Hand-over after the visit to the hire firm

They rent out automation to precast yards and building schools, and want a six-axis robot arm of the shelf type, on its own floor stand, with a head that prints ready-mixed mortar. We would build 300 a year.

It carries 30 kg at the tool flange, print head included, and reaches at least 2.3 m from its turning axis to the wrist centre. It works all round the stand, with no blind side. The usual job is rings up to 0.7 m across, centred 1.5 m from the axis, with the nozzle as low as 0.25 m above the floor. The three main axes should manage 90°/s.

A rental bay gives the stand 1.2 × 1.4 m of concrete floor, which may be drilled. The yard's forklift limits the complete unit to 1.4 t. Some renters bring their own base, so the arm must come off the stand and go back to the same place.

Expect rough hands. People will drive it into the ends of its travel, hose it down and return it with mortar set in the nozzle. A yard fitter must be able to find every axis's zero again without a measuring room. They ask for IP64 on the arm and IP65 on the wrist.

Given interfaces:
- tool flange to ISO 9409-1-100-6-M8, for their other tools
- mortar hose, 32 mm bore and 48 mm outside, at 10 bar
- water line, 8 mm outside, to wet and rinse the head
- their control cabinet, 400 V three-phase, 7.3 kW

We are machine builders with a gantry mill and a short lathe, which can't take a shaft a metre long.

## Design

**Reaching down past its own stand**

The head hangs well below the wrist: 170 mm to the flange and 355 mm more to the nozzle's tip. For a nozzle 0.25 m above the floor the wrist centre is at 0.775 m. I put the mounting face at 1,024 mm, on a steel stand, so the arm has to work below it, and I keep the column low, with the shoulder 245 mm above the face and 550 mm out. With the shoulder only 350 mm out it would lie over the stand, whose nearest edge is 500 mm from the middle, and the link arm would meet that edge sooner as it swings down.

The link arm is 850 mm long. The elbow is offset 145 mm and the forearm is 1,220 mm, so reach is 550 + 850 + √(1,220² + 145²) = 2,629 mm. The forearm includes a separate 400 mm extension. Without it, reach is 2,233 mm and misses the 2.3 m.

I check the ring at its near and far points, 1,150 and 1,850 mm from the axis. A2 stands at about −58° and −40°, A3 at 148° and 105°, and A5 at 0° and 25°. All lie within the ranges.

**What the shoulder and elbow must hold**

Stretched out, with estimated masses, A2 holds 9.81 × (86 × 0.43 + 81 × 0.85 + 7 × 1.49 + 45 × 2.0 + 30 × 2.39) = 2.7 kNm. A cycloidal reducer rated at 3,136 Nm covers it. Its ratio is 1 + 40 × 90/20 = 181, so a motor with 22 Nm at stall gives 3.98 kNm before losses, and 4,000 rpm gives 133°/s; I rate A2 at 102°/s. The same motor and reducer turn A1. The reducer's own bearings carry the joint, so no second large bearing is needed.

That margin decides the castings. Link arm and arm housing in iron, with the same walls, would add about 0.7 kNm and exceed the rating. They are A356 aluminium, the link with 16 mm walls. Base and column don't swing with A2, so they are ductile iron.

The elbow is tighter. Extension, wrist and payload make 9.81 × (7 × 0.64 + 45 × 1.15 + 30 × 1.54) = 1.0 kNm against 1,078 Nm. Three wrist motors of 5 kg each out at the wrist would bring it to 1.19 kNm, too much. Behind the elbow they take about 46 Nm off instead. A3 has a ratio of 161 and a 12 Nm motor, which is ample at 1.93 kNm before losses; the reducer is the limit.

**Three shafts in one forearm**

Motors behind the elbow mean three nested shafts, Ø40, Ø25.4 and Ø12.7. The A6 motor drives the inner one directly. The other two motors sit below, on plates that slide ±2.25 mm to tension 15 mm toothed belts. In the fork, mitre gears turn two drives outward to a belt under each side cover.

The wrist reducers are 81:1 for A4 and A5 and 67:1 for A6. The payload, 150 mm beyond the flange, loads A5 with 30 × 9.81 × 0.32 = 94 Nm, against 220 Nm rated.

The inner shaft would whirl at about 1,170 rpm if only its ends held it, and its motor reaches 4,500. Two thin bearings inside the next tube cut it into spans of at most 410 mm, which lifts the whirl to some 8,600 rpm. Its Ø8.3 neck sees 80 MPa at a 9 Nm peak. All three shafts are over a metre long, so the lathe is out: they are sawn from tube or bar, milled at the necks and hobbed at the ends. The inner two are also ground at their bearing seats and towards their ends. The tubes must be ordered with honed H8 bores, because the steady bearings run in them as delivered.

**A full turn, and people who hit the stops**

A fixed post can't allow a full turn. The column therefore drags a ring with a buffered block, which meets the base only 2° past ±185°. A2, A3 and A5 have polyurethane buffers about 2° past their ranges. A4 and A6 have no hard stop. No cables of the robot pass through them, but the mortar hose does pass the wrist, and an overrun could tear it off at 10 bar. With the hoses on, A4 to A6 need bolt-on buffered stops that catch them before the hose goes taut; their strength has to be worked out.

Every axis has a sprung gauge pin over a conical notch in the next link, so a fitter can find zero with a probe.

The cables from the base's sockets cross A1 in one sleeve, whose loop is 1,690 mm long and rolls on an acetal tray in a drum. The drum's skin comes off in three shells. From there the cables for A3 to A6 arch behind the column, climb inside the link arm and loop into the arm housing.

**Stand and floor**

An emergency stop may put 14 kNm on the A1 bearing. Standing free, 1,187 kg would need feet 14,000 / (1,187 × 9.81) = 1.2 m from the middle, a stand 2.4 m wide. The bay doesn't allow it, so four M20 anchors hold the stand, with 4 to 8 kN on the most loaded one, depending on the direction. Their depth has to be worked out for the yard's concrete. A concrete block of the same outline would weigh 2.9 t. I weld the stand from S235 flats as 160 mm H-sections, with crossed braces. A 25 mm plate on top has four faced seats, eight M20 threads for the robot's feet and two locating pins, one of them flattened. The robot goes back where it was.

**The head**

The mortar runs through 24 and 25 mm bores in a stainless block, which has ports for a pressure gauge and a water valve. The nozzle's tip unscrews, so set mortar can be knocked out. A cam-lever coupling swivels with the hose. At 10 bar the 25 mm bore pushes with 491 N, which G1 threads hold easily.

**Making and building it**

At 300 a year, large hollow pieces suit sand moulds, with 1.5° of draft and 3 mm of stock on the seats. A counterbore in a cast skin leaves a rim that can cut a fitter's hand, so these rims are broken by 0.4 mm before painting. Flat covers, brackets and drum are laser-cut sheet, bent or rolled. Gears are case-hardened 16MnCr5, pulleys C45. Motors, reducers, bearings, belts, seals and sockets are bought.

Base and drive-fitted column come first, then link arm, arm housing with its motors, extension and shafts. The wrist is built aside, each gear mesh shimmed, and plugs onto the splines; lead cones help them in. Then come the harness, clamps and covers. Two M20 threads on the column take eyebolts, by which a crane lifts the finished robot onto its stand.

**Check against the brief**

- 30 kg payload: to be tested. The static sums hold, but the elbow is within a tenth of its rating and they leave out the filled hose, which must be added to them before release. The castings' strength is to be calculated and tested too.
- Reach 2.3 m: met, 2,629 mm.
- No blind side: met by the arm, with 370° of turn. With the mortar hose on it is to be tested, as the hose needs enough free length to follow.
- Rings at 0.25 m: met by geometry.
- 90°/s: met, with 128, 102 and 128°/s. Lifting the full load at full stretch, A2 needs 2.7 × 1.57 = 4.2 kW before losses from a 4.4 kW motor, so it can do that for seconds only.
- Bay of 1.2 × 1.4 m: met. The stand is 1.0 × 1.2 m, and the connector shelf overhangs one side by under 20 mm.
- 1.4 t: met, 1,187 kg estimated.
- Arm off and back on: met, by bolts and pins.
- Zeroing in the yard: met by the gauges; their accuracy is to be tested.
- Hits at the ends of travel: missed with the hoses on, as only the controller stops A4 to A6 before the hose goes taut. With the hoses off, buffers on four axes, to be tested; A4 and A6 have none. At its peak torque A1 presses a 40 mm buffer with 7,840 / 0.182 = 43 kN, so buffers and lugs must first be calculated for that and for the arm's swing, and enlarged where they fall short.
- IP64 and IP65: IP64 is missed at the column and drum, the rest is to be tested. The column's side covers lie on rubber gaskets, as water would creep in under bare sheet, but the column is open at the top round the A1 motor, and the drum has a 3 mm turning gap under its lid, unsealed seams between its shells and open drain holes in its floor and under the connector box, so dust and water can get into both. Both must be sealed before release, and the drag and wear of the drum's turning seal have to be tested. Hosing down stays open: IP64 covers splashes, not a jet, so the hire firm must say how the arm will be washed.
- Tool flange, hoses and 400 V: met, with six M8 on a 100 mm circle, clips for 48 and 8 mm hoses, a 50 bar mortar coupling and 400 V motors.
- 7.3 kW: to be tested. The motors' ratings add up to 14.9 kW, so they can't all work flat out together. The controller must cap their sum, and the speeds that this leaves have to be worked out.

Some points are still open. The moving cables bend too tightly: I estimate the A1 loop flexes as if on a 32 to 34 mm radius, where 74 mm is usual, and those at A2 and A3 as on about 50 mm, where 122 mm is usual. They need an endurance run before release. At under half the usual radius a 400 V core and an earth wire can break and leave the arm live, so the loops must first be laid out for the usual radii: wider at A2 and A3, and at A1, where the shoulder leaves no room for a wide enough drum, as a flat spiral round the hub, whose fit is still to be drawn. Stretched out, A2 must stay under 4.5 rad/s² to keep the A1 bearing within 7 kNm, and any further load on the arm lowers that. With the hoses on, A5 is held between −5° and 95°, and A4 and A6 within ±45°. Towards the ends of their ranges A2 and A3 can bring the arm against the stand or the cable arch, so both are set in the controller as zones that the arm may not enter.

The model that follows still lacks the stops for the hoses, the sealing of the drum and of the column's top, and the new cable loops. I won't release it until all three are in.

design.py (build123d, millimetres) builds the pieces and their assembly, and ends with product, the parts list, where each made piece names the folder of its shop programs. Its other words: bodies: what moves as one, the first standing still; joins: how the copies of a body hold; joints: a tree, each at 0 in the pose drawn; stops: copies that meet at the end of a range; couples: gears, screws, belts and cables; followers: pushed along until they touch; springs: their two ends; cables: drawn only; order: each copy with the way it comes from, and how far; show: about six seconds of the product at work; stands: false if it is held, hung or bolted down; mounted: what a wall, door or bench holds; pushed: stays until it is moved on; yearly: how many are made in a year; spec: the ratings, loads, sizes and flows of such a product; drives: what moves each axis; tools: tool points with their payload; harnesses: wires and cables with their ends, holds and runs, cut to length. Part 1 of 6:

FILE: design.py
"""Six-axis shelf robot with a 400 mm arm extension, 30 kg payload, on a welded pedestal, with a mortar print head."""
from bisect import bisect
from functools import cache
from itertools import accumulate
from math import acos, asin, atan, atan2, copysign, cos, degrees, hypot, pi, radians, sin, sqrt, tan
from typing import NamedTuple

from build123d import *


# ---------------------------------------------------------------- axes and pose
A2_OUT, A2_UP = 550, 245  # shoulder from A1, and above the mounting face
LINK_LENGTH, ARM_OFFSET, FOREARM, FLANGE_OUT = 850, 145, 1220, 170
POSE = {"A1": 45, "A2": -90, "A3": 92.5, "A4": 0, "A5": 87.5, "A6": 0}
LIMITS = {"A1": (-185, 185), "A2": (-105, 75), "A3": (-120, 158), "A4": (-350, 350), "A5": (-119, 119), "A6": (-350, 350)}

# ---------------------------------------------------------------- workshop sizes
STOCK, DRAFT = 3, 1.5  # machining stock on castings; draft in degrees
SLOPE = tan(radians(DRAFT))
EDGE_BREAK = 0.4  # cut edges that a hand meets are broken by this much, or tumbled, and the rims of counterbores on cast skins before painting; they are drawn square
FIXING_D, FIXING_FLAT = 8, 14  # holes by which the large castings are screwed to the gantry's table, and the cast flats on which the drill starts
SLIP, WIDE_SLIP, TIGHT = 0.04, 0.12, 0.012  # a small and a large pilot's clearance, taken off the shaft; a bearing journal's oversize, k5 to m5
PITCH = {3: 0.5, 4: 0.7, 5: 0.8, 6: 1, 8: 1.25, 10: 1.5, 12: 1.75, 16: 2, 20: 2.5}
CLEAR = {3: 3.4, 4: 4.5, 5: 5.5, 6: 6.6, 8: 9, 10: 11, 12: 13.5, 20: 22}
CAP_HEAD = {3: (5.5, 2.5), 4: (7, 3), 5: (8.5, 4), 6: (10, 5), 8: (13, 6), 10: (16, 8), 12: (18, 10)}  # diameter, key
WASHERS = {6: (17, 3), 8: (15, 1.6), 10: (20, 2), 12: (24, 2.5)}  # hardened and captive, under the heads that bear hard on aluminium: diameter, thickness
WRIST_WASHER, FOOT_WASHER = (8.4, *WASHERS[8]), (21, 37, 3)  # loose, as they go in from the side
POINT, TWIST_POINT = tan(radians(20)), tan(radians(31))  # height of a 140 and a 118 degree drill point over its radius
RUN_OUT = 4  # the groove in which the tool runs out at the end of a blind keyway or spline

# ---------------------------------------------------------------- pedestal
STAND_X, STAND_Y, STAND_HEIGHT, STAND_SHIFT = 1000, 1200, 1000, 40
BEAM, BEAM_FLANGE, BEAM_WEB = 160, 12, 8  # HE 160 sections welded up from flats
BEAM_CLEAR, LEG_LENGTH = BEAM - 2 * BEAM_FLANGE, STAND_HEIGHT - BEAM
LEG_X, LEG_Y, CROSS_LENGTH = (STAND_X - BEAM) / 2, (STAND_Y - BEAM) / 2, STAND_Y - 2 * BEAM
BRACE_WIDTH, BRACE_THICK, BRACE_HEIGHT = 50, 6, 420
SIDE_BRACE, END_BRACE = (STAND_X - 2 * BEAM, 45), (2 * LEG_Y - BEAM_WEB, 36)  # span, slope
SIDE_BRACE_AT, END_BRACE_AT = LEG_Y + 50, LEG_X + 40
PLATE_THICK, PLATE_FACED, PLATE_ARMS = 25, 1, ((940, 680), (600, 1080))
MOUNT_HEIGHT = STAND_HEIGHT + PLATE_THICK - PLATE_FACED

# ---------------------------------------------------------------- base
DRUM_R, DRUM_WALL, DRUM_TOP = 343, 2, 159
SHELLS, SHELL_ANGLE, SHELL_SCREWS = (60, 300, 180), 119.8, (-45, 45)  # the drum comes off in three shells
FOOT_R, FOOT_WIDTH, FOOT_TOP, FOOT_BOLT_R, FOOT_BOLT_GAP = 440, 170, 32, 400, 110
LOCATOR_HEAD, LOCATOR_SHANK = (16, 22), (12, 14)  # locating pins DIN 6321, one round and one flattened
FLOOR_TOP, RIM_TOP, RIM_WALL, RIB_WALL = 24, 54, 22, 18
WELL_R, WELL_WALL, TRAY_HEIGHT, TRAY_THICK = 222, 22, 97, 5
LID_R, LID_BORE_R, LID_HEIGHT, LID_THICK = 355, 196, 168, 6
A1_PAD, A1_PAD_D, TRACK_HEIGHT, RING_THICK, RING_R = 35, 296, 21, 6, 160
SHELF_END, SHELF_WIDTH, SHELF_TOP, WINDOW_WIDTH = 560, 340, 10, 150
BOX_WIDTH, BOX_HEIGHT, BOX_WALL, BOX_BRIM = 296, 53, 2, 20
SOCKET_SIZE, SOCKET_HOLE, SOCKET_BOLTS, SOCKET_Y = (113, 43), (86, 35), (103, 32), (-85, 35)  # heavy-duty housings of size 16B
DATA_SOCKET_Y, DATA_SOCKET_D, DATA_SOCKET_BOLTS = 118, 20, (19.8, 19.8)  # M23 flange socket
BOARD_SIZE, BOARD_BOLTS, BOARD_AT, BOARD_LIFT, BOARD_THICK = (180, 100), (170, 90), (0, 15), 6, 1.6
CASE_SIZE, CASE_HEIGHT, CASE_WALL, CASE_FLOOR, CASE_AT = (220, 164), 33, 13, 9, (15, 170)  # the board's sealed case on the cable bracket
DATA_PLUG, *RESOLVER_PLUGS = (66 - 22 * k for k in range(7))

# ---------------------------------------------------------------- stops and cable holders
MAIN_BUFFER, ELBOW_BUFFER, BUFFER_STUD, WRIST_BUFFER_D, OVERRUN = (40, 25), (30, 20), (8, 16), 36, 2  # diameter, height; degrees past the controller's limit
A1_STOP_R, A2_STOP_R, A3_STOP_R, A5_STOP_R, STOP_PIN = 182, 186, 205, 109, (16, 160)
A2_LUG, A3_LUG = (140, 11), (-90, 7)  # stop lugs of the link arm: direction and half their width, in degrees
LUG_GAP, A2_LUG_WAY = 6, (68, 120)  # the lugs end so far short of the reducers' mounting faces; the A2 lug's way in the column's flank
A5_CRUSH, STOP_PIN_TIGHT = 5, 0.03  # degrees over which the wrist buffer gives; undersize of its pin's seats
BLOCK_SIZE, BLOCK_PLAY, DRAG = (34, 70), 0.5, 22  # the trailing block of A1, and how many degrees it runs ahead of the column's lug
GAUGE_D, GAUGE_SHANK, GAUGE_HEAD, GAUGE_REACH, FEELER_D, NOTCH_D = 10, 12, (14, 16), 18, 5, 6  # zeroing gauges
ZEROING = {"A1": 45, "A2": -45, "A3": 90, "A4": 0, "A5": 0, "A6": 0}  # where each gauge stands over its notch
FEED_D, BUNDLE_D, CONDUIT_D, ARCH_D, HOSE_D, LINE_D = 23, 31, 35, 55, 48, 8
LUG_THICK = 1  # ring terminals of the earth wires
LOOP_LENGTH, LOOP_D, LOOP_DROP = 1690, 24, 11  # the cable loop round A1; its clamps squeeze it to this diameter, so far below their middle
LOOP_JAW, LOOP_START, LOOP_END = (36, 56, 17), (305, 125), (165, 90)  # radius and angle of the clamps' seats on base and column
LOOP_HEIGHT, LOOP_SCREWS = (TRAY_HEIGHT + TRAY_THICK + LID_HEIGHT - LID_THICK) / 2, [(10, 8), (-10, 8)]
JAW_THICK, JAW_BACK, JAW_EAR, CLAMP_PAD = 20, 5, 14, (75, 24)


# ---------------------------------------------------------------- bought drives
class Motor(NamedTuple):
    """A servo motor: z = 0 is its flange face, and its shaft points along +z."""
    side: float
    length: float
    flange: float
    pcd: float
    bolt: int
    spigot: float
    shaft: float
    reach: float
    key: tuple  # width, height, length
    end_thread: int


MAIN_MOTOR = Motor(155, 285, 14, 165, 10, 130, 32, 58, (10, 8, 36), 12)  # IEC flange FF165
ELBOW_MOTOR = MAIN_MOTOR._replace(length=245)
WRIST_MOTOR = Motor(100, 165, 10, 100, 6, 80, 19, 40, (6, 6, 25), 6)  # IEC flange FF100
END_THREADS = {6: 16, 12: 28}  # depth of the DIN 332 thread in a shaft's end


class Cycloid(NamedTuple):
    """A two-stage cycloidal reducer: z = 0 is its mounting face, the motor lies toward +z, the output toward -z."""
    flange_d: float
    flange: float
    body_d: float
    depth: float
    out_d: float
    out: float
    case_bolts: tuple  # circle, count, thread
    out_bolts: tuple
    module: float
    sun: int
    planet: int
    width: float
    motor_at: float
    pinion_screw: tuple  # thread, length


RING_PINS = 40
MAIN_GEAR = Cycloid(325, 25, 284, 45, 250, 50, (304, 16, 12), (210, 18, 12), 1.25, 20, 90, 10, 140, (12, 60))
ELBOW_GEAR = Cycloid(244, 15, 190, 35, 160, 36, (220, 12, 10), (134, 12, 10), 1, 18, 72, 8, 195, (6, 120))
PILOT, PINION_HUB, PINION_SEAL, SEAL_DEPTH = 5, 48, (48, 68, 10), 22
REDUCING_BUSH = (MAIN_MOTOR.end_thread, ELBOW_GEAR.pinion_screw[0], 20)  # outer and inner thread, length: only an M6 passes the slim elbow pinion
END_CAP = (35, 8)  # closes the centre bore of the A2 and A3 carriers; that of A1 drains into the base

# wrist reducers: z = 0 is the mounting face
WRIST_RATIO, WRIST_FLANGE, WRIST_BODY_D, WRIST_OUT_D, WRIST_IN = 81, (130, 12), 110, 96, (26, 60)
WRIST_OUT, WRIST_BACK, WRIST_CASE_PCD, WRIST_OUT_PCD, PULLEY_PCD, HUB_PCD = 32, 20, 120, 82, 36, 52
HAND_RATIO, HAND_FLANGE, HAND_BODY_D, HAND_OUT_D, HAND_DEPTH, HAND_OUT = 67, (124, 10), 90, 80, 28, 27
HAND_CASE_PCD, HAND_OUT_PCD = 112, 48

# ---------------------------------------------------------------- column and link arm
A1_FACE, A2_FACE, A3_FACE = A1_PAD + MAIN_GEAR.out, -45, -100  # the reducers' mounting faces
HUB_R, SKIRT_R, LEDGE_R, MOTOR_WELL_R, NOSE_R, COLUMN_BACK, COLUMN_WALL = 168, 193, 216, 124, 174, -220, 20
HUB_COVE = (HUB_R, TRAY_HEIGHT + 4), 18  # the rounded foot of the hub, which cradles the cable loop
COLUMN_REST, COLUMN_CROWN = 204, 453  # flats on which the casting is clamped
COLUMN_COVER, BELT_COVER, COVER_THICK, COVER_RIM = (150, 100), (78, 130), 3, 16
# rows: x, bottom, top, near side, far side, fullness, how much wider the top is than the middle
COLUMN_ROWS = [(-228, 192, 316, -92, 92, 4, 0), (-192, 176, 350, -155, 155, 4.5, -0.03), (-110, 172, 392, -180, 180, 4.5, -0.05),
               (0, 172, 436, -184, 184, 4, -0.08), (110, 172, 456, -166, 168, 3.4, -0.14), (220, 173, 459, -118, 136, 3.2, -0.14),
               (320, 175, 455, -68, 106, 3.2, -0.08), (400, 177, 444, -42, 82, 3.2, 0), (480, 184, 418, -34, 56, 3, 0), (540, 205, 380, -26, 36, 3, 0)]
LINK_PARTING, LINK_WALL, UPPER_HEAD_R, POCKET_R = -170, 16, 146, 124
LINK_FLANK = 20  # the draft thins the flanks, through which the outer wall is fed as it freezes
LOWER_FLOOR, UPPER_FLOOR, LINK_CLAMP_FACE, LINK_CLAMPS = -128, -165, -212, (58, LINK_LENGTH - 98)
LINK_ROWS = [(0, -153, 153, -260, -94, 6, 0), (70, -146, 146, -292, -95, 5.5, 0), (140, -134, 134, -316, -99, 5, 0), (230, -125, 125, -319, -110, 4.5, 0),
             (350, -119, 119, -315, -126, 4.5, 0), (480, -115, 115, -310, -134, 4.5, 0), (620, -114, 114, -305, -135, 4.5, 0), (710, -119, 119, -297, -135, 4.5, 0),
             (780, -135, 135, -283, -135, 5, 0), (850, -146, 146, -258, -135, 6, 0)]

# ---------------------------------------------------------------- arm: x from A3 along the forearm
ARM_BACK, ARM_FRONT, ARM_WALL, BACK_WALL, BULKHEAD, BEARING_BOSS = -214, 435, 11, 15, (-150, -130), (92, -106)
ARM_ROWS = [(-210, -66, 208, -93, 93, 6, -0.12), (-150, -88, 211, -92, 92, 5.5, -0.12), (-75, -142, 214, -90, 90, 5, -0.08), (0, -159, 217, -90, 90, 4.5, -0.04),
            (80, -140, 220, -90, 90, 4, 0), (170, -86, 223, -90, 90, 3.3, 0), (260, -8, 226, -88, 88, 2.6, 0), (330, 48, 229, -86, 86, 2.15, 0),
            (375, 59, 231, -86, 86, 2, 0), (425, 59, 231, -86, 86, 2, 0)]
CABLE_PORT, CABLE_PORT_D, CABLE_PORT_Y, CABLE_PORT_PCD, ARM_CLAMP = (250, 62), 44, 90, 66, (20, 150)
EXTENSION, EXTENSION_R, JOINT_R, JOINT_FLANGE, JOINT_PCD, JOINT_PILOT = 400, 74, 90, 14, 165, 132
WRIST_START, WRIST_R, WRIST_LENGTH, WRIST_PCD, WRIST_PILOT, A4_FACE = ARM_FRONT + EXTENSION, 95, 70, 173, 150, 42
BELT_PITCH, BELT_WIDTH, BELT_BACK, PITCH_LINE = 5, 15, 1.7, 0.57  # HTD 5M
GROOVE_DEPTH, GROOVE_R, GROOVE_FLANK, GROOVE_TIP = 2.16, 1.56, 6, 0.48  # pulley groove H5M of ISO 13050
ARM_TEETH, ARM_BELT, FORK_TEETH, A5_BELT, A6_BELT = 40, 525, 36, 675, 520  # teeth of the pulleys, lengths of the belts
ARM_SPAN, A5_SPAN, A6_SPAN = (ARM_BELT - ARM_TEETH * BELT_PITCH) / 2, 245, 165  # the wrist belts go on slack, and rollers take up the rest
MOTOR_Y, SPACER, TOOTH_WIDTH, A5_TRACK, A4_TRACK = 53, 31, 17, -195, -173
MOTOR_SHIFT, JACK_Y, JACK_GAP, JACK_SIZE = 2.25, 62, 6, (12, 36, 10)  # jack screws push the plates of the A4 and A5 motors, which slide so far each way, to tension their belts
SLIDE_SIZE, SLIDE_THICK, SLIDE_BOLTS = (144, 72), 8, (122, 48)  # the slotted plates that carry these motors
MOTOR_DROP = sqrt(ARM_SPAN ** 2 - MOTOR_Y ** 2)
SPLINE_MODULE, SPLINE_PLAY, SPLINE_NECK, NECK_R = 0.8, 0.08, 8.4, 2


class Shaft(NamedTuple):
    """A drive shaft with an involute spline at each end. One with steady bearings keeps the stock's size between their journals, and is ground to d beyond them."""
    d: float
    bore: float
    teeth: int
    start: float
    end: float
    splines: tuple  # from the rear and the front end to the shoulders; the hubs hold the shaft between them with 1 mm of float
    stock: float
    steady: str = ""


# As the wrist goes on, the A5, A4 and A6 splines enter one after the other, each on a lead cone.
A4_SHAFT = Shaft(40, 32, 48, -156, 855, (25.5, 28.5), 40)
A5_SHAFT = Shaft(24.8, 18, 29, -179, 941, (21.5, 31), 25.4, "61705")
A6_SHAFT = Shaft(11.8, 0, 13, -204, 941.5, (23, 34), 12.7, "61701")
LEAD_CONE, GUIDE_THICK, GUIDE_PLAY = (2, 3.5), 5, 0.4  # depth and length of the cone; the disc that carries the A4 tube until the wrist is on, and its end play
STEADY_AT, STEADY_JOURNAL, STEADY_TIGHT = (204, 610), 10, 0.01  # shoulders, length and oversize of the journals for the thin ball bearings that keep the shafts from whirling

# ---------------------------------------------------------------- wrist: x from the wrist centre
FORK_BACK, FORK_SIDE, FORK_GAP, THROAT = WRIST_START + WRIST_LENGTH + 1 - FOREARM, 86, 53, -131
FORK_ROWS = [(-308, -76, 76, -76, 76, 2, 0), (-280, -74, 74, -79, 79, 2.6, 0), (-240, -72, 72, -82, 82, 4, 0), (-170, -71, 71, -83, 83, 5, 0),
             (-100, -73, 73, -83, 83, 5.5, 0), (-50, -78, 78, -83, 83, 6, 0), (0, -81, 81, -83, 83, 7, 0)]
COVER_HEAD_R, COVER_TAIL_R, COVER_TAIL, COVER_HEIGHT, COVER_WALL, COVER_LAND, COVER_LIP, GASKET = 78, 61, -240, 35, 5, 13, 7, 1
COVER_BULGE_D, PLUG_BOSS, PLUG_SEAT = 21, (28, 3), (22, 2)  # a cover's wall bulges inward behind each counterbore and under its plug's spot face
FORK_COLLAR = (153, 10)  # diameter and length to which the fork's collar is machined, as it turns inside the wrist's screws and washers
SQUEEZED = 0.8 * GASKET
A5_FACE, SWING_SIDE, SWING_R, A6_FACE = 66, 51, 78, 124
SWING_ROWS = [(-12, -68, 68, -44, 44, 5, 0), (12, -75, 75, -48, 48, 5, 0), (40, -76, 76, -48, 48, 5, 0), (75, -75, 75, -48, 48, 3.5, 0),
              (98, -74, 74, -52, 52, 2.5, 0), (108, -74, 74, -58, 58, 2.1, 0), (118, -73, 73, -68, 68, 2, 0)]
MITRE_MODULE, MITRE_TEETH, MITRE_FACE, MITRE_BACK, MITRE_LASH = 2.5, 18, 8, 29, 0.15
CARTRIDGE_D, CARTRIDGE_PCD, CARTRIDGE_FLANGE, CROSS_D, PULLEY_LENGTH, CROSS_KEY = 52, 65, (72, 80), 15, 22, (5, 5, 16)
SUPPORT_AT, A6_BEARING_AT, CORED_WAY, GEAR_PASSAGE = 62, 34, 46, 49.5
SUPPORT_FLOAT = 1.5  # the A5 reducer locates the swing housing; the support bearing's outer ring is free to slide by this much
SEALS = {15: (15, 21, 3), 18: (18, 35, 7), 25: (25, 62, 7), 35: (35, 62, 7)}  # lip seals of the wrist's gear chambers, by their track
SEAL_AT = {15: 24, 18: 30, 25: 56, 35: 55}  # from the apex of the gear
SEAL_OVERSIZE = 0.08  # of the seal that turns with the A5 mitre gear
WEAR_RING, SPIGOT_RING = (30, 35, 13), (49, 2)  # the hardened seal track on the A5 mitre gear; the O-ring of cartridges and trunnion
ROLLER_AT, ROLLER_PRESS, ROLLER_THROW, ROLLER_SEAT, ECCENTRIC_LENGTH = 90, {A5_SPAN: 23.4, A6_SPAN: 28.1}, 3, 4, 20.5  # tension rollers of the wrist belts
SHIMS = {25: (25, 32), 30: (30, 37), 52: (42, 52), 55: (45, 55)}  # by the shaft or bore that centres them
SHIM = 0.5  # shims set the mesh of each mitre gear; they are picked from 0.3 to 0.8 thick
BEARINGS = {"6002": (15, 32, 9), "6902": (15, 28, 7), "6205": (25, 52, 15), "3205": (25, 52, 20.6), "3006": (30, 55, 19), "61701": (12, 18, 4), "61705": (25, 32, 4),
            "61908": (40, 62, 12), "61910": (50, 72, 12), "61816": (80, 100, 10)}
STOCK_BEARINGS = "6002", "6902", "6205"
SHAFT_CLIPS = {15: (14.3, 1, 1.1), 25: (23.9, 1.2, 1.3), 30: (28.6, 1.5, 1.6), 40: (37.5, 1.75, 1.85), 50: (47, 2, 2.15), 80: (76.5, 2.5, 2.65)}  # DIN 471: groove, thickness, width
BORE_CLIPS = {52: (55, 2, 2.15), 55: (58, 2, 2.15), 62: (65, 2, 2.15)}  # DIN 472
SNAP_RING = (68.6, 73.2, 1.5)  # SB 72: bore, groove, thickness
FLANGE_D, FLANGE_PCD, FLANGE_RECESS, FLANGE_THICK, FLANGE_SKIRT = 125, 100, (63, 6), 22, 30  # ISO 9409-1-100-6-M8

# ---------------------------------------------------------------- print head: z from the flange face
CUP_D, CUP_DEPTH, CUP_FLOOR, CUP_SPIGOT, DISC_D, DISC_THICK, CARRIER_THICK = 168, 15, 6, (76, 9), 178, 6, 12
POST_X, POST_SIZE, POST_LENGTH, POST_SEAT = 72, (25, 40), 110, 2
POST_PLAY = 0.6  # room in the seats for the tube's tolerance and its powder coat
HEAD_X, HEAD_WIDTH, HEAD_HEIGHT, HEAD_TOP = (-24, 110), 45, 115, CUP_FLOOR + DISC_THICK + CARRIER_THICK + POST_LENGTH - 2 * POST_SEAT
INLET_SLOPE, INLET_DEPTH, INLET_REACH, MORTAR_BORE, PIPE_THREAD, PIPE_PITCH, NOZZLE_LENGTH = 20, 76, 109, 25, 33.2, 2.309, 110  # G1 pipe threads


# ================================================================ places
X, Y, Z = Vector(1, 0, 0), Vector(0, 1, 0), Vector(0, 0, 1)
ON_FACE = (Align.CENTER, Align.CENTER, Align.MIN)
OVER = Rot(180, 0, 0)


def facing(origin, normal):
    """A work plane whose x runs along the piece's x, or down where it faces that way."""
    normal = Vector(normal).normalized()
    across = -Z if abs(normal.X) > 0.99 else X
    return Plane(origin, across - normal * across.dot(normal), normal)


def behind(plane, depth=0):
    """The plane that looks the other way, depth behind the given one."""
    return Plane(plane.origin - plane.z_dir * depth, plane.x_dir, -plane.z_dir)


def polar(r, angle):
    return r * cos(radians(angle)), r * sin(radians(angle))


def spoke(plane, angle, out=0, aside=0):
    """The plane turned about its normal, then moved out along its new x and aside along its new y."""
    return Plane(plane.location * Rot(0, 0, angle) * Pos(out, aside))


def circle_of(d, count, start=0):
    return [polar(d / 2, start + 360 * k / count) for k in range(count)]


def corners(w, h, x=0, y=0):
    return [(x + i * w / 2, y + j * h / 2) for i, j in ((1, 1), (-1, 1), (-1, -1), (1, -1))]


# ================================================================ features, added to the part that is being built
def spun(points, plane=Plane.XY, mode=Mode.ADD, blend=0, coves=()):
    """Revolves an outline of (radius, z) about the plane's normal; blend rounds its corners off the axis, but for the coves, each a corner with a radius of its own."""
    side = Plane(plane.origin, plane.x_dir, -plane.y_dir)
    with BuildSketch(mode=Mode.PRIVATE) as outline:
        with BuildLine():
            Polyline(*points, close=True)
        make_face()
        if blend:
            fillet([v for v in outline.vertices() if v.X > 0 and (round(v.X), round(v.Y)) not in dict(coves)], blend)
        for corner, r in coves:
            fillet(outline.vertices().sort_by_distance(Vector(corner))[0], r)
    return revolve(side * outline.sketch.face(), Axis(plane.origin, plane.z_dir), mode=mode)


def sleeve(bore, d, z0, z1, mode=Mode.ADD, plane=Plane.XY):
    return spun([(bore / 2, z0), (d / 2, z0), (d / 2, z1), (bore / 2, z1)], plane, mode)


def boss(plane, d, depth, mode=Mode.ADD, stock=STOCK):
    """A round cast boss with draft, which reaches depth below its machined face."""
    return spun([(0, -depth), (d / 2 + (depth + stock) * SLOPE, -depth), (d / 2, stock), (0, stock)], plane, mode)


def pad(plane, size, depth, mode=Mode.ADD, stock=STOCK, taper=DRAFT, r=10):
    """An oblong cast pad with draft, which reaches depth below its machined face."""
    grow = (depth + stock) * tan(radians(taper))
    with BuildSketch(plane.offset(-depth), mode=Mode.PRIVATE) as root:
        RectangleRounded(size[0] + 2 * grow, size[1] + 2 * grow, r + grow)
    return extrude(root.sketch, depth + stock, taper=taper, mode=mode)


def ear(plane, outline, depth):
    """A cast lug with this outline on its top, drawn both ways from the parting, which lies depth below it."""
    with BuildSketch(mode=Mode.PRIVATE) as root:
        Polygon(*outline, align=None)
        offset(amount=depth * SLOPE, kind=Kind.INTERSECTION)
        fillet(root.vertices(), 3 + depth * SLOPE)
    foot = plane.offset(-depth) * root.sketch
    extrude(foot, depth, taper=DRAFT)
    extrude(foot, -4, taper=20)


def drafted_end(face, half_width):
    """Trims the stock on an end face to a ridge on the parting plane."""
    with BuildSketch(Plane(face.origin, face.z_dir, face.z_dir.cross(Y)), mode=Mode.PRIVATE) as wedge:
        Polygon(*((out, side * half_width) for out, side in ((20, 1), (1.5, 1), (5, 0), (1.5, -1), (20, -1))), align=None)
    extrude(wedge.sketch, 250, both=True, mode=Mode.SUBTRACT)


class Seat(NamedTuple):
    """A round seat with a lead-in; without depth a round facing; with an island, the shoulder round a spigot."""
    face: Plane
    d: float
    depth: float = 0
    lead: float = 0.8
    island: float = 0
    over: float = 10

    def cut(self):
        r, inner, lead = self.d / 2, self.island / 2, self.lead if self.depth else 0
        wall = [(r, -lead), (r + lead, 0), (r + lead, self.over)] if lead and not inner else [(r, self.over)]
        core = [(inner - lead, self.over), (inner - lead, 0), (inner, -lead)] if lead and inner else [(inner, self.over)]
        spun([(inner, -self.depth), (r, -self.depth), *wall, *core], self.face, Mode.SUBTRACT)


class Pocket(NamedTuple):
    """An oblong pocket, window or key seat; without depth a flat facing."""
    face: Plane
    size: tuple
    depth: float = 0
    r: float = 11
    over: float = 10

    def cut(self):
        with BuildSketch(self.face.offset(-self.depth), mode=Mode.PRIVATE) as floor:
            SlotOverall(*self.size) if 2 * self.r == self.size[1] else RectangleRounded(*self.size, self.r)
        extrude(floor.sketch, self.depth + self.over, mode=Mode.SUBTRACT)


class Sector(NamedTuple):
    """A facing between two radii, which leaves a gap of so many degrees each side of -x."""
    face: Plane
    radii: tuple
    gap: float
    over: float = 10

    def cut(self):
        start = spoke(self.face, self.gap - 180, self.radii[0])
        with BuildSketch(Plane(start.origin, start.x_dir, -start.y_dir), mode=Mode.PRIVATE) as side:
            Rectangle(self.radii[1] - self.radii[0], self.over, align=Align.MIN)
        revolve(side.sketch, Axis(self.face.origin, self.face.z_dir), 360 - 2 * self.gap, mode=Mode.SUBTRACT)


class Undercut(NamedTuple):
    """A groove from a wall of diameter start to diameter end, depth below the face."""
    face: Plane
    start: float
    end: float
    depth: float
    width: float

    def cut(self):
        sleeve(*sorted((self.start, self.end)), -self.depth - self.width, -self.depth, Mode.SUBTRACT, self.face)


class RingGroove(NamedTuple):
    """The groove in a face for an O-ring of this bore and cord."""
    face: Plane
    bore: float
    cord: float
    width: float = 4
    depth: float = 2.3

    def cut(self):
        sleeve(self.bore + self.cord - self.width, self.bore + self.cord + self.width, -self.depth, 1, Mode.SUBTRACT, self.face)


class Holes(NamedTuple):
    """A pattern of drilled, reamed or tapped holes; sink is a counterbore or spot face (diameter, depth), cone a countersink's diameter."""
    face: Plane
    spots: list
    d: float
    depth: float
    kind: str = "drill"
    sink: tuple = (0, 0)
    over: float = 0
    fine: float = 0
    drilled: float = 0
    point: float = POINT
    cone: float = 0

    @property
    def pitch(self):
        return self.fine or PITCH[self.d]

    @property
    def pilot(self):
        """Diameter and full depth of the drilled hole."""
        if self.kind == "tap":
            core = self.d - self.pitch
            return round(core + 0.01, 1) if core < 13 else round(core * 2) / 2, self.drilled or self.depth + 3 * self.pitch
        return (round(self.d - (0.2 if self.d < 13 else 0.5), 1), self.drilled or self.depth + 2) if self.kind == "ream" else (self.d, self.depth)

    def cut(self):
        (core, deep), r, (sink, sunk) = self.pilot, self.d / 2, self.sink
        points = [(0, -deep - core / 2 * self.point * (core <= 25)), (core / 2, -deep)]
        points += [(core / 2, -self.depth), (r, -self.depth)] * (self.kind != "drill")
        points += [(r, -sunk), (sink / 2, -sunk), (sink / 2, self.over)] if sink else [(r, r - self.cone / 2), (self.cone / 2, 0)] if self.cone else [(r, self.over)]
        tool = spun([*dict.fromkeys(points), (0, self.over)], mode=Mode.PRIVATE)
        add([tool.moved(self.face.location * Pos(*spot)) for spot in self.spots], mode=Mode.SUBTRACT)

    def places(self, lift=0):
        """Where the screws' heads bear, lift above the face or the counterbore's floor."""
        return [self.face.location * Pos(*spot, lift - self.sink[1]) for spot in self.spots]

    def threads(self):
        return [{"male": False, "d": self.d, "pitch": self.pitch, "from": list(a.position), "to": list(b.position)}
                for a, b in zip(self.places(), self.places(self.sink[1] - self.depth))]


def tapped(face, spots, d, depth, **more):
    return Holes(face, spots, d, depth, "tap", **more)


def machine(*features):
    for feature in features:
        feature.cut()


MIDDLE = [(0, 0)]


# ================================================================ turned outlines
def stepped(start, *steps):
    """(radius, z) along a run of (diameter, end) steps."""
    ends = [start, *(end for _, end in steps)]
    return [point for (d, end), begin in zip(steps, ends) for point in ((d / 2, begin), (d / 2, end))]


def turned(outside, inside=None, edge=0.5):
    """The closed outline of a turned piece, with a lead-in chamfer on each square outer corner."""
    points = outside + (inside or [(0, outside[0][1]), (0, outside[-1][1])])[::-1]
    outline = []
    for k, here in enumerate(points):
        a, b = Vector(*points[k - 1]) - Vector(*here), Vector(*points[(k + 1) % len(points)]) - Vector(*here)
        drilled = k >= len(outside) and here[0] < 7.4
        if not drilled and abs(a.dot(b)) < 1e-6 and b.cross(a).Z > 0 and min(a.length, b.length) > 2.2 * edge:
            outline += [tuple(Vector(*here) + way.normalized() * edge)[:2] for way in (a, b)]
        else:
            outline.append(here)
    return outline


def clip_groove(d, z):
    """The groove of a DIN 471 circlip on a shaft of diameter d; the clip lies on z and against the groove's far wall."""
    root, thick, width = SHAFT_CLIPS[d]
    return Undercut(Plane.XY.offset(z + thick), d + 1, root, 0, width)


def run_out(floor, bore, d):
    """The groove on the floor of a blind bore, whose mouth lies on the floor's normal."""
    return Undercut(floor.offset(RUN_OUT), bore - 1, d, 0, RUN_OUT)


def keyway_top(d, key):
    """From the axis to the floor of a DIN 6885 hub keyway."""
    return d / 2 + 0.4 * key[1] + 0.3


def keyway(d, key, z0, z1):
    with Locations((0, 0, z0)):
        Box(keyway_top(d, key), key[0], z1 - z0, align=(Align.MIN, Align.CENTER, Align.MIN), mode=Mode.SUBTRACT)


def key_seat(d, key, z):
    return Pocket(facing((d / 2, 0, z), X), (key[2], key[0]), 0.6 * key[1], key[0] / 2, 1)


def key_place(seat):
    return seat.face.offset(-seat.depth).location


# ================================================================ teeth
def involute(module, teeth, lash=0.0, tip=1.0, root=1.25):
    """The face of a 20 degree spur gear or spline, with a tooth on +x."""
    pitch_r = module * teeth / 2
    base_r, tip_r, root_r = pitch_r * cos(radians(20)), pitch_r + tip * module, pitch_r - root * module
    roll = lambda r: degrees(tan(acos(base_r / r)) - acos(base_r / r))
    start = max(base_r, root_r)
    flank = [(r, 90 / teeth - degrees(lash / 2 / pitch_r) + roll(pitch_r) - roll(r)) for r in (start, (start + tip_r) / 2, tip_r)]
    edges = []
    for k in range(teeth):
        at = 360 * k / teeth
        rise, fall = ([polar(r, at + way * half) for r, half in flank] for way in (-1, 1))
        floor = [polar(root_r, at + flank[0][1]), polar(root_r, at + 360 / teeth - flank[0][1])]
        gap = [fall[0], *floor, polar(start, at + 360 / teeth - flank[0][1])] if start > root_r else floor
        edges += [Edge.make_three_point_arc(*rise), Edge.make_line(rise[2], fall[2]), Edge.make_three_point_arc(*fall[::-1])]
        edges += [Edge.make_line(a, b) for a, b in zip(gap, gap[1:])]
    return Face(Wire(edges))


@cache
def spline_bore(shaft):
    """The broached profile that takes a shaft's spline."""
    return involute(SPLINE_MODULE, shaft.teeth, -SPLINE_PLAY, 1.15, 0.5)


MITRE_R = MITRE_MODULE * MITRE_TEETH / 2
MITRE_CONE = MITRE_R * sqrt(2)


def mitre_blank(hub_d, shoulder):
    """The outside of a mitre gear from its toe to its shoulder; z = 0 is the cone's apex."""
    tip, toe = MITRE_MODULE / sqrt(2), 1 - MITRE_FACE / MITRE_CONE
    heel, back = (MITRE_R + tip, MITRE_R - tip), MITRE_BACK - 3
    return [(heel[0] * toe, heel[1] * toe), heel, (heel[0], heel[1] + 1), (2 * MITRE_R + 1 - back, back), (hub_d / 2, back), (hub_d / 2, shoulder)]


def mitre_flank():
    """One flank of a tooth gap, a spherical involute from the root outward, in the plane z = 1."""
    cone = pi / 4
    base = asin(sin(cone) * cos(radians(20)))
    roll = lambda g: acos(min(cos(g) / cos(base), 1)) / sin(base) - acos(min(tan(base) / tan(g), 1))
    half = lambda g: degrees(pi / 2 / MITRE_TEETH + MITRE_LASH / 2 / MITRE_R + roll(g) - roll(cone))
    root, top = cone - atan(1.25 * MITRE_MODULE / MITRE_CONE), cone + atan(1.1 * MITRE_MODULE / MITRE_CONE)
    return [polar(tan(root), half(base)), *(polar(tan(g), half(g)) for g in (base + (top - base) * k / 5 for k in range(6)))]


def mitre_teeth():
    """Cuts the tooth gaps; straight teeth, milled"""
    wires = []
    for z in (MITRE_R / 2, MITRE_BACK - 2):
        left, right = ([Vector(x * z, way * y * z, z) for x, y in mitre_flank()] for way in (1, -1))
        wires.append(Wire([Edge.make_line(right[0], left[0]), Edge.make_line(*left[:2]), Edge.make_spline(left[1:]), Edge.make_line(left[-1], right[-1]),
                           Edge.make_spline(right[:0:-1]), Edge.make_line(right[1], right[0])]))
    with PolarLocations(0, MITRE_TEETH):
        add(Solid.make_loft(wires, ruled=True), mode=Mode.SUBTRACT)


def pulley_d(teeth):
    return round(teeth * BELT_PITCH / pi - 2 * PITCH_LINE, 2)


def groove_side(teeth):
    """Half a belt groove on +x: its root, both ends of its flank, and the middle and the end of the tooth's rounded tip."""
    r, flank, aside = pulley_d(teeth) / 2, Vector(polar(1, GROOVE_FLANK)), Vector(polar(1, GROOVE_FLANK + 90))
    start = X * (r - GROOVE_DEPTH + GROOVE_R) + aside * GROOVE_R
    beside = start + aside * GROOVE_TIP
    tip = beside + flank * (sqrt((r - GROOVE_TIP) ** 2 - beside.dot(aside) ** 2) - beside.dot(flank))
    return [X * (r - GROOVE_DEPTH), start, *(tip + way.normalized() * GROOVE_TIP for way in (-aside, tip.normalized() - aside, tip))]


def belt_grooves(teeth, z):
    """Cuts a toothed pulley's grooves from z upward."""
    left, right = ([Vector(p.X, way * p.Y) for p in groove_side(teeth)] for way in (1, -1))
    with BuildSketch(mode=Mode.PRIVATE) as groove:
        with BuildLine():
            ThreePointArc(left[1], left[0], right[1])
            for side in (left, right):
                Line(*side[1:3])
                ThreePointArc(*side[2:])
            Polyline(right[4], right[4] + X, left[4] + X, left[4])
        make_face()
    cutter = extrude(Pos(0, 0, z) * groove.sketch, TOOTH_WIDTH, Z, mode=Mode.PRIVATE)
    with PolarLocations(0, teeth):
        add(cutter, mode=Mode.SUBTRACT)


# ================================================================ sculpted castings
def section(x, z0, z1, y0, y1, n, skew, parting):
    """A rounded section across x; both halves lean in from the parting plane by the draft."""
    z, half, edges = (z0 + z1) / 2, (z1 - z0) / 2, []
    for high in (y1 - parting, y0 - parting):
        lean, fine = min(SLOPE * abs(high), 0.6 * half), []
        for k in range(401):
            c, rise = cos(k * pi / 400), sin(k * pi / 400) ** (2 / n) if 0 < k < 400 else 0
            up = copysign(abs(c) ** (2 / n), c)
            fine.append(Vector(x, parting + high * rise * (1 + skew * up), z + (half - lean * rise) * up))
        run = [0, *accumulate((b - a).length for a, b in zip(fine, fine[1:]))]
        spots = [(bisect(run, s := run[-1] * k / 14) - 1, s) for k in range(1, 14)]
        points = [fine[0], *(fine[i] + (fine[i + 1] - fine[i]) * ((s - run[i]) / (run[i + 1] - run[i])) for i, s in spots), fine[-1]]
        ways = [Vector(0, way * high, -1.5 * lean).normalized() * (run[-1] / 14) for way in (1, -1)]
        edges.append(Edge.make_spline(points, ways, parameters=list(range(15)), scale=False))
    return Wire(edges)


def even(rows, count):
    """Rows at even steps, on curves that pass through the given ones and never overshoot them."""
    steps = [hypot(b[0] - a[0], max(abs(v - u) for u, v in zip(a[1:5], b[1:5]))) for a, b in zip(rows, rows[1:])]
    rates = [[(v - u) / h for u, v in zip(a, b)] for a, b, h in zip(rows, rows[1:], steps)]
    slopes = [rates[0], *([2 * p * q / (p + q) if p * q > 0 else 0 for p, q in zip(a, b)] for a, b in zip(rates, rates[1:])), rates[-1]]
    for i in range(count):
        s, k = i * sum(steps) / (count - 1), 0
        while k < len(steps) - 1 and s > steps[k]:
            s, k = s - steps[k], k + 1
        t, h = s / steps[k], steps[k]
        yield [(1 + 2 * t) * (1 - t) ** 2 * a + t * (1 - t) ** 2 * h * p + t * t * (3 - 2 * t) * b + t * t * (t - 1) * h * q
               for a, b, p, q in zip(rows[k], rows[k + 1], slopes[k], slopes[k + 1])]


def sculpted(rows, parting=0, count=18):
    return Solid.make_loft([section(*row, parting) for row in even(rows, count)])


def round_end(row, way, tip):
    """Rows that close a row's end in a half circle; its sides run to y = tip[0] and tip[1]."""
    x, z0, z1, y0, y1, n, skew = row
    r, z = (z1 - z0) / 2, (z0 + z1) / 2
    arc = [polar(1, angle) for angle in (12, 24, 36, 48, 60, 70, 78, 85)]
    return [(x + way * r * s, z - r * c, z + r * c, y0 + (tip[0] - y0) * s, y1 + (tip[1] - y1) * s ** 8, n, skew) for c, s in arc][::way]


def inset(rows, wall, flank=None):
    flank = flank or wall
    return [(x, z0 + flank, z1 - flank, y0 + wall, y1 - wall, n, skew) for x, z0, z1, y0, y1, n, skew in rows]


UPRIGHT = Rot(0, -90, 0)  # stands a sculpted body's x on end


# ================================================================ features that several castings share
class Stop(NamedTuple):
    """A buffer that a lug, turning the given way, presses end-on against a cast buttress. It lies lift over the face, whose x runs along the lug's flank."""
    face: Plane
    way: int
    buffer: tuple
    lift: float

    def buttress(self, depth):
        d, height = self.buffer
        outline = [(-0.6 * d, -2), (d / 2 + 1, -2), (d / 2 + 1, 0.4 * d), (-0.35 * d, 1.5 * d), (-1.05 * d, 1.5 * d)]
        ear(self.face.offset(self.lift + d / 2), [(u, self.way * (height + v)) for u, v in outline][::self.way], depth + self.lift + d / 2)

    @property
    def crown(self):
        """The middle of the buttress's top."""
        d, height = self.buffer
        return self.face.from_local_coords((-d / 4, self.way * (height + 0.7 * d), self.lift + d / 2))

    def flank(self, size):
        """Faces the buttress, and clears the lug's way to it."""
        return Pocket(spoke(self.face, 0, 0, self.way * (self.buffer[1] - size[1] / 2)), size, over=self.lift + self.buffer[0])

    @property
    def thread(self):
        return tapped(facing(self.face.from_local_coords((0, self.way * self.buffer[1], self.lift)), self.face.y_dir * -self.way), MIDDLE, BUFFER_STUD[0], BUFFER_STUD[1] + 2)


def stop_lug(face, inner, outer, half, depth):
    """A cast lug on the face's x, whose flanks point at the axis."""
    ear(face, [polar(inner, -half), polar(outer, -half), polar(outer, half), polar(inner, half)], depth)


def gear_seat(mount, gear, facing_d, over=10):
    """Face, bore and bolt circle for a main reducer."""
    face, (pcd, count, m) = behind(mount), gear.case_bolts
    return [Seat(face, facing_d, over=over), Seat(face, gear.body_d, gear.depth + 1, 1), tapped(face, circle_of(pcd, count, 180 / count), m, 2 * m + 2)]


def motor_seat(face, motor, depth):
    return [Seat(face, motor.spigot, depth), tapped(face, circle_of(motor.pcd, 4, 45), motor.bolt, 18.5, drilled=21, point=TWIST_POINT)]


def sealed_motor_seat(mount, gear, facing_d):
    face = mount.offset(gear.motor_at)
    return [Seat(face, facing_d, over=14), *motor_seat(face, MAIN_MOTOR, PILOT), Seat(face.offset(-PILOT), PINION_SEAL[1], SEAL_DEPTH - PILOT, 1)]


def oil_room(mount, gear, neck_r, out, back, mode=Mode.ADD):
    """The cored chamber from a reducer to its motor, which runs on into prints at both ends."""
    r, hole, wall = gear.body_d / 2 - STOCK, PINION_SEAL[1] / 2 - 5, gear.motor_at - 28
    gears = gear.module * (gear.sun / 2 + gear.planet + 1) + 4
    spun([(0, -out - 8), (r - 2 * out * SLOPE, -out), (r, 0), (r, gear.depth - 2), (gears, gear.depth - 2), (gears, gear.depth + gear.width + 10),
          (neck_r, wall), (hole, wall), (hole - (back + 28) * SLOPE, gear.motor_at + back), (0, gear.motor_at + back)], mount, mode)


def cover_print(bore_r, r):
    """The end of a core that also forms the flat face of a flange."""
    return [(bore_r, STOCK), (r + 8, STOCK), (r + 8, 35), (0, 65)]


def cover_spots(size):
    return corners(size[0] - COVER_RIM, size[1] - COVER_RIM)


def cover_seat(face, size):
    return [Pocket(face, (size[0] + 16, size[1] + 16)), tapped(face, cover_spots(size), 5, 11)]


def window(face, size, depth):
    """The core through a covered window, with its print."""
    pad(face, (size[0] - 2 * COVER_RIM - 2, size[1] - 2 * COVER_RIM - 2), depth, stock=25)


def jaw_spots(d):
    return [(way * (d + JAW_EAR) / 2, 0) for way in (1, -1)]


def clamp_seat(face, d=CONDUIT_D):
    return [Pocket(face, (CLAMP_PAD[0] + 10, CLAMP_PAD[1] + 10)), tapped(face, jaw_spots(d), 6, 13)]


def gauge_hole(seat, depth, sunk=0, over=0):
    """The reamed seat of a zeroing gauge, on the floor of a counterbore if it is sunk"""
    return Holes(seat.offset(sunk), MIDDLE, GAUGE_D, sunk + depth, "ream", (GAUGE_HEAD[0] + 4, sunk) if sunk else (0, 0), over)


def notch(face):
    """The cone in the next link whose lowest point the gauge's pin finds"""
    return Holes(face, MIDDLE, NOTCH_D, 0.3, over=1, point=TWIST_POINT)


def plug_holes(face, spots, drilled, **more):
    return tapped(face, spots, 16, 16, fine=1.5, drilled=drilled, **more)


def grease_hole(face, drilled):
    """A gear chamber of the wrist is filled and drained through two of these"""
    return tapped(face, MIDDLE, 10, 13, fine=1, drilled=drilled, over=2)


class Clip(NamedTuple):
    """A steel hose clip that swivels on a stud; the stud's hexagon collar is tightened on a machined seat."""
    hose: float
    height: float
    width: float
    stud: tuple  # thread, length
    collar: tuple  # across flats, height


HOSE_CLIP, LINE_CLIP = Clip(HOSE_D, 40, 36, (10, 14), (17, 8)), Clip(LINE_D, 13, 10, (6, 10), (10, 4))


def clip_hole(seat, clip=HOSE_CLIP, sunk=0, **more):
    """The thread for a clip, in a spot face if its seat is sunk in the casting."""
    m, length = clip.stud
    return tapped(seat.offset(sunk), MIDDLE, m, sunk + length + 3, sink=(2 * m + 4, sunk) if sunk else (0, 0), **more)


# ================================================================ base: z from the mounting face, connector box toward -x
FEET = (45, 135, 225, 315)
FOOT_SPOTS = [tuple((Rot(0, 0, a) * Pos(FOOT_BOLT_R, way * FOOT_BOLT_GAP / 2)).position)[:2] for a in FEET for way in (1, -1)]
PIN_SPOTS = [polar(FOOT_BOLT_R, a) for a in FEET[::2]]
UNDERSIDE = facing((0, 0, 0), -Z)
FOOT_HOLES = Holes(Plane.XY.offset(FOOT_TOP), FOOT_SPOTS, CLEAR[20], FOOT_TOP + 1, sink=(42, 2), over=1)
A1_OUT_HOLES = Holes(UNDERSIDE, circle_of(*MAIN_GEAR.out_bolts[:2]), CLEAR[12], A1_PAD + 4, sink=(20, 15))
TRAIL = LIMITS["A1"][1] + OVERRUN - 180 + DRAG  # how far the trailing ring is dragged
TRACK = Plane.XY.offset(TRACK_HEIGHT)
A1_STOPS = [Stop(spoke(TRACK, way * TRAIL, A1_STOP_R, way * BLOCK_SIZE[1] / 2), way, MAIN_BUFFER, MAIN_BUFFER[0] / 2 + 1) for way in (1, -1)]
TRACK_SIZE, NOTCH_POST_AT, NOTCH_POST_D = (64, 120), (298, 203), 12
RIBS = (0, 45, 90, LOOP_START[1], NOTCH_POST_AT[1], 225, 270, 315)  # clear of the harness
RIB_TOPS = Plane.XY.offset(TRAY_HEIGHT)
NOTCH_POST_HOLE = Holes(RIB_TOPS, [polar(*NOTCH_POST_AT)], NOTCH_POST_D, 22, "ream", drilled=22)
LOOP_BRACKET_THICK, LOOP_BRACKET_FOOT = 5, 44
LOOP_BRACKET_HOLES = tapped(RIB_TOPS, [polar(LOOP_START[0] - back, LOOP_START[1]) for back in (24, 36)], 5, 12)
TRAY_HOLES = tapped(RIB_TOPS, circle_of(2 * WELL_R + WELL_WALL + 4, 6), 5, 13)
DRUM_ANGLES = [shell + screw for shell in SHELLS for screw in SHELL_SCREWS]
DRUM_HOLES = [tapped(facing((*polar(DRUM_R, a), (FOOT_TOP + RIM_TOP) / 2 + 1), polar(1, a)), MIDDLE, 6, 12) for a in DRUM_ANGLES]
SHELF = Plane.XY.offset(SHELF_TOP)
SOCKET_WALL = SHELF_END - 4
BOX_HOLES = tapped(SHELF, corners(140, BOX_WIDTH + BOX_BRIM + 2, -460), 5, SHELF_TOP + 2)
SOCKET_PLATE_HOLES = tapped(SHELF, [(16 - SOCKET_WALL, y) for y in (-137, -25, 96)], 5, SHELF_TOP + 2)

SHELF_DRAINS = Holes(SHELF, [(-DRUM_R - 30, y) for y in (-110, 110)], FIXING_D, SHELF_TOP)
BASE_EARTH = tapped(SHELF, [(-400, -125)], 6, SHELF_TOP + 2)
BASE_PARTING, DRAIN_OUT, DRAIN_WAY = 3, 42, 40  # the oil of A1 drains through the carrier into a sump, whose plug is reached through the pedestal's top
SUMP_PLUG = plug_holes(facing((*polar(DRAIN_OUT, POSE["A1"]), BASE_PARTING + 2), -Z), MIDDLE, FLOOR_TOP)
SUMP_RING = RingGroove(Plane.XY.offset(A1_PAD), 180, 3)
BASE_WORK = [
    *(Seat(UNDERSIDE.shift_origin(polar(FOOT_BOLT_R - 20, a)), 200) for a in FEET), A1_OUT_HOLES, Seat(SUMP_PLUG.face, 30), SUMP_PLUG,
    Seat(RIB_TOPS, 2 * DRUM_R + 10, island=2 * WELL_R - 10), Seat(Plane.XY.offset(A1_PAD + PILOT), A1_PAD_D + 20), Seat(Plane.XY.offset(A1_PAD + PILOT), MAIN_GEAR.out_d, PILOT),
    Seat(Plane.XY.offset(A1_PAD + PILOT), A1_PAD_D + 46, A1_PAD + PILOT - TRACK_HEIGHT, island=A1_PAD_D, over=30),
    *(stop.flank(TRACK_SIZE) for stop in A1_STOPS), Pocket(spoke(TRACK, 0, A1_STOP_R), TRACK_SIZE),
    Seat(Plane.XY.offset(RIM_TOP), 2 * DRUM_R + 46, RIM_TOP - FOOT_TOP - 1, 0, 2 * DRUM_R - 0.2),
    Pocket(SHELF.shift_origin((-(SHELF_END + DRUM_R + 24) / 2, 0, SHELF_TOP)), (SHELF_END - DRUM_R, SHELF_WIDTH + 24), over=25),
    Pocket(SHELF.shift_origin((-SHELF_END - 14, 0, SHELF_TOP)), (30, 80), SHELF_TOP - 2),
    FOOT_HOLES, Holes(FOOT_HOLES.face, PIN_SPOTS, LOCATOR_HEAD[0], FOOT_TOP + 2, "ream"), TRAY_HOLES, NOTCH_POST_HOLE, LOOP_BRACKET_HOLES, BOX_HOLES, SOCKET_PLATE_HOLES, SHELF_DRAINS, BASE_EARTH, SUMP_RING]
BASE_DRAINS = Holes(Plane.XY.offset(FLOOR_TOP), circle_of(WELL_R + DRUM_R, 4, 67.5), FIXING_D, FLOOR_TOP)


@cache
def base_casting():
    with BuildPart() as casting:
        with BuildSketch(Plane.XY.offset(BASE_PARTING)) as plan:
            Circle(DRUM_R + 10)
            with PolarLocations(FOOT_R - 80, len(FEET), FEET[0]):
                Trapezoid(FOOT_WIDTH + 2 * 160 / tan(radians(55)), 160, 55, rotation=-90)
            fillet(plan.vertices(), 25)
        extrude(amount=FOOT_TOP - BASE_PARTING, taper=DRAFT)
        spun([(0, FLOOR_TOP), (DRUM_R + STOCK + 1, FLOOR_TOP), (DRUM_R + STOCK, RIM_TOP), (0, RIM_TOP)])
        spun([(0, FLOOR_TOP), (DRUM_R - RIM_WALL, FLOOR_TOP), (DRUM_R - RIM_WALL + 2, RIM_TOP + 20), (0, RIM_TOP + 20)], mode=Mode.SUBTRACT, blend=8)
        pad(facing((-DRUM_R, 0, FOOT_TOP + 1), -Z), (150, WINDOW_WIDTH), RIM_TOP, Mode.SUBTRACT, 0)  # cable window, whose sill keeps water off the shelf
        spun([(WELL_R - 1, FLOOR_TOP - 1), (WELL_R + WELL_WALL + 4, FLOOR_TOP - 1), (WELL_R + WELL_WALL + 1, TRAY_HEIGHT + STOCK), (WELL_R + 2, TRAY_HEIGHT + STOCK)])
        for angle in RIBS:
            pad(Plane((*polar((WELL_R + DRUM_R) / 2, angle), TRAY_HEIGHT), polar(1, angle)), (DRUM_R - WELL_R - 16, RIB_WALL), TRAY_HEIGHT - FLOOR_TOP + 1, r=5)
        boss(Plane.XY.offset(A1_PAD + PILOT), A1_PAD_D + 2 * STOCK, A1_PAD + PILOT - FLOOR_TOP + 1)
        for stop in A1_STOPS:
            stop.buttress(0)
            ear(stop.face.offset(38), corners(40, 30, 18, stop.way * 45), 38)  # ties it to the wall
        boss(facing((0, 0, FLOOR_TOP), -Z), 170, A1_PAD, Mode.SUBTRACT, 0)
        pad(SHELF.shift_origin((-(SHELF_END + 290) / 2, 0, SHELF_TOP)), (SHELF_END - 290, SHELF_WIDTH), SHELF_TOP - BASE_PARTING)
        for angle in FEET:
            pad(Plane(polar(FOOT_BOLT_R - 20, angle), polar(1, angle), -Z), (104, FOOT_WIDTH - 14), BASE_PARTING)
    return casting.part


def make_base():
    with BuildPart() as base:
        add(base_casting())
        machine(BASE_DRAINS, *BASE_WORK, *DRUM_HOLES)
    return base.part


# ================================================================ rotating column: z from the mounting face
A1_MOUNT, A2_MOUNT = Plane.XY.offset(A1_FACE), facing((A2_OUT, A2_FACE, A2_UP), Y)
A1_MOTOR_MOUNT = A1_MOUNT.rotated((0, 0, 150))  # sockets toward the cable arch
LID_HOLES = tapped(facing((0, 0, LID_HEIGHT), -Z), circle_of(LID_BORE_R + LEDGE_R, 8, 22.5), 6, 12)
SKIRT_FACE, A1_LUG_HEIGHT, GEAR_FACING = behind(A1_MOUNT), 19, MAIN_GEAR.flange_d + 4
A1_LUG_WORK = [Pocket(spoke(SKIRT_FACE, 180, A1_STOP_R - 4).offset(A1_LUG_HEIGHT), (60, 110), over=20), Sector(SKIRT_FACE, (GEAR_FACING / 2 - 2, SKIRT_R + 6), 19, 30),
               *(Pocket(spoke(SKIRT_FACE, 180 + way * DRAG, A1_STOP_R - 4), (60, BLOCK_SIZE[1]), over=30) for way in (1, -1))]  # the lug under the skirt drags the trailing block
A2_STOPS = [Stop(spoke(behind(A2_MOUNT), A2_LUG[0] - 90 - limit + way * (A2_LUG[1] + OVERRUN), A2_STOP_R), way, MAIN_BUFFER, 26) for limit, way in zip(LIMITS["A2"], (1, -1))]
A2_LUG_END, A2_NOTCH_R = A2_FACE - LUG_GAP, 190
A2_LUG_POCKET = A2_STOPS[0].flank(A2_LUG_WAY)
A2_GAUGE_EAR = spoke(behind(A2_MOUNT), A2_LUG[0] - 90 - ZEROING["A2"], A2_NOTCH_R)
A2_GAUGE_SEAT = behind(A2_GAUGE_EAR, A2_LUG_END + GAUGE_REACH - A2_FACE)
CROWN = facing((215, 10, COLUMN_CROWN), Z)
LIFTING_HOLES = tapped(CROWN, [(-35, -10), (85, -10)], 20, 32)  # for two eyebolts, by which a crane lifts the robot with its arm folded
LOOP_FLAT = Plane((*polar(*LOOP_END), LOOP_HEIGHT), polar(1, LOOP_END[1] + 90), polar(1, LOOP_END[1]))
COLUMN_WINDOWS = [facing((-70, -187, 282), -Y), facing((215, 160, 305), Y)]
COLUMN_PAD = facing((COLUMN_BACK, 0, 255), -X)
OIL_PLUGS = [plug_holes(mount.offset(MAIN_GEAR.motor_at), [(0, 96), (0, -96)], 40) for mount in (A1_MOTOR_MOUNT, A2_MOUNT)]  # A1 is filled and vented here, and drained under the base
COLUMN_CLIP = clip_hole(facing((-176, -168, 300), -Y))
COLUMN_EARTH = tapped(OIL_PLUGS[1].face, [(-98, 0)], 6, 12)
COLUMN_WORK = [
    *gear_seat(A2_MOUNT, MAIN_GEAR, GEAR_FACING, 50), A2_LUG_POCKET, A2_STOPS[1].flank((72, 40)), *sealed_motor_seat(A2_MOUNT, MAIN_GEAR, 260),
    *sealed_motor_seat(A1_MOTOR_MOUNT, MAIN_GEAR, 214), Pocket(CROWN, (280, 170)), LIFTING_HOLES,
    *gear_seat(A1_MOUNT, MAIN_GEAR, GEAR_FACING, 32), Seat(SKIRT_FACE, 2 * SKIRT_R + 50, 13, 0, 2 * SKIRT_R, 32), *A1_LUG_WORK,
    Seat(LID_HOLES.face, 2 * LEDGE_R + 6, island=2 * LID_BORE_R - 1), LID_HOLES, Pocket(LOOP_FLAT, (110, LOOP_JAW[1] + 2), over=36), tapped(LOOP_FLAT, LOOP_SCREWS, 5, 11),
    *OIL_PLUGS, *(f for face in COLUMN_WINDOWS for f in cover_seat(face, COLUMN_COVER)), gauge_hole(A2_GAUGE_SEAT, 14, 37, 2), Seat(COLUMN_CLIP.face, 36), COLUMN_CLIP, COLUMN_EARTH]
PLUG_PILOTS = [Holes(plugs.face, plugs.spots, FIXING_D, 34, over=STOCK + 1) for plugs in OIL_PLUGS]
NOSE_FIXING_R = NOSE_R - 16
NOSE_FLAT = spoke(A2_MOUNT.offset(107), 0, NOSE_FIXING_R)
SIDE_FLATS = [facing((x, y, z), way) for x, z, near, far in ((320, 400, -56, 90), (320, 225, -61, 97), (-175, 245, -160, 160)) for y, way in ((near, -Y), (far, Y))]
CORNER_FLATS = [facing((-190, y, z), way) for y in (135, -135) for z, way in ((196, -Z), (322, Z))]
NOSE_FIXING = [Holes(behind(A2_MOUNT), [(NOSE_FIXING_R, 0)], FIXING_D, 62, over=STOCK + 1), Holes(NOSE_FLAT, MIDDLE, FIXING_D, 49, over=1)]
COLUMN_FIXING = [*PLUG_PILOTS, *NOSE_FIXING, *(Holes(facing((372, y, z), way), MIDDLE, FIXING_D, 50) for y in (0, 36) for z, way in ((173, -Z), (COLUMN_CROWN, Z))),
                 *(Holes(flat, MIDDLE, FIXING_D, depth, over=1) for flats, depth in ((SIDE_FLATS, 37), (CORNER_FLATS, 64)) for flat in flats)]
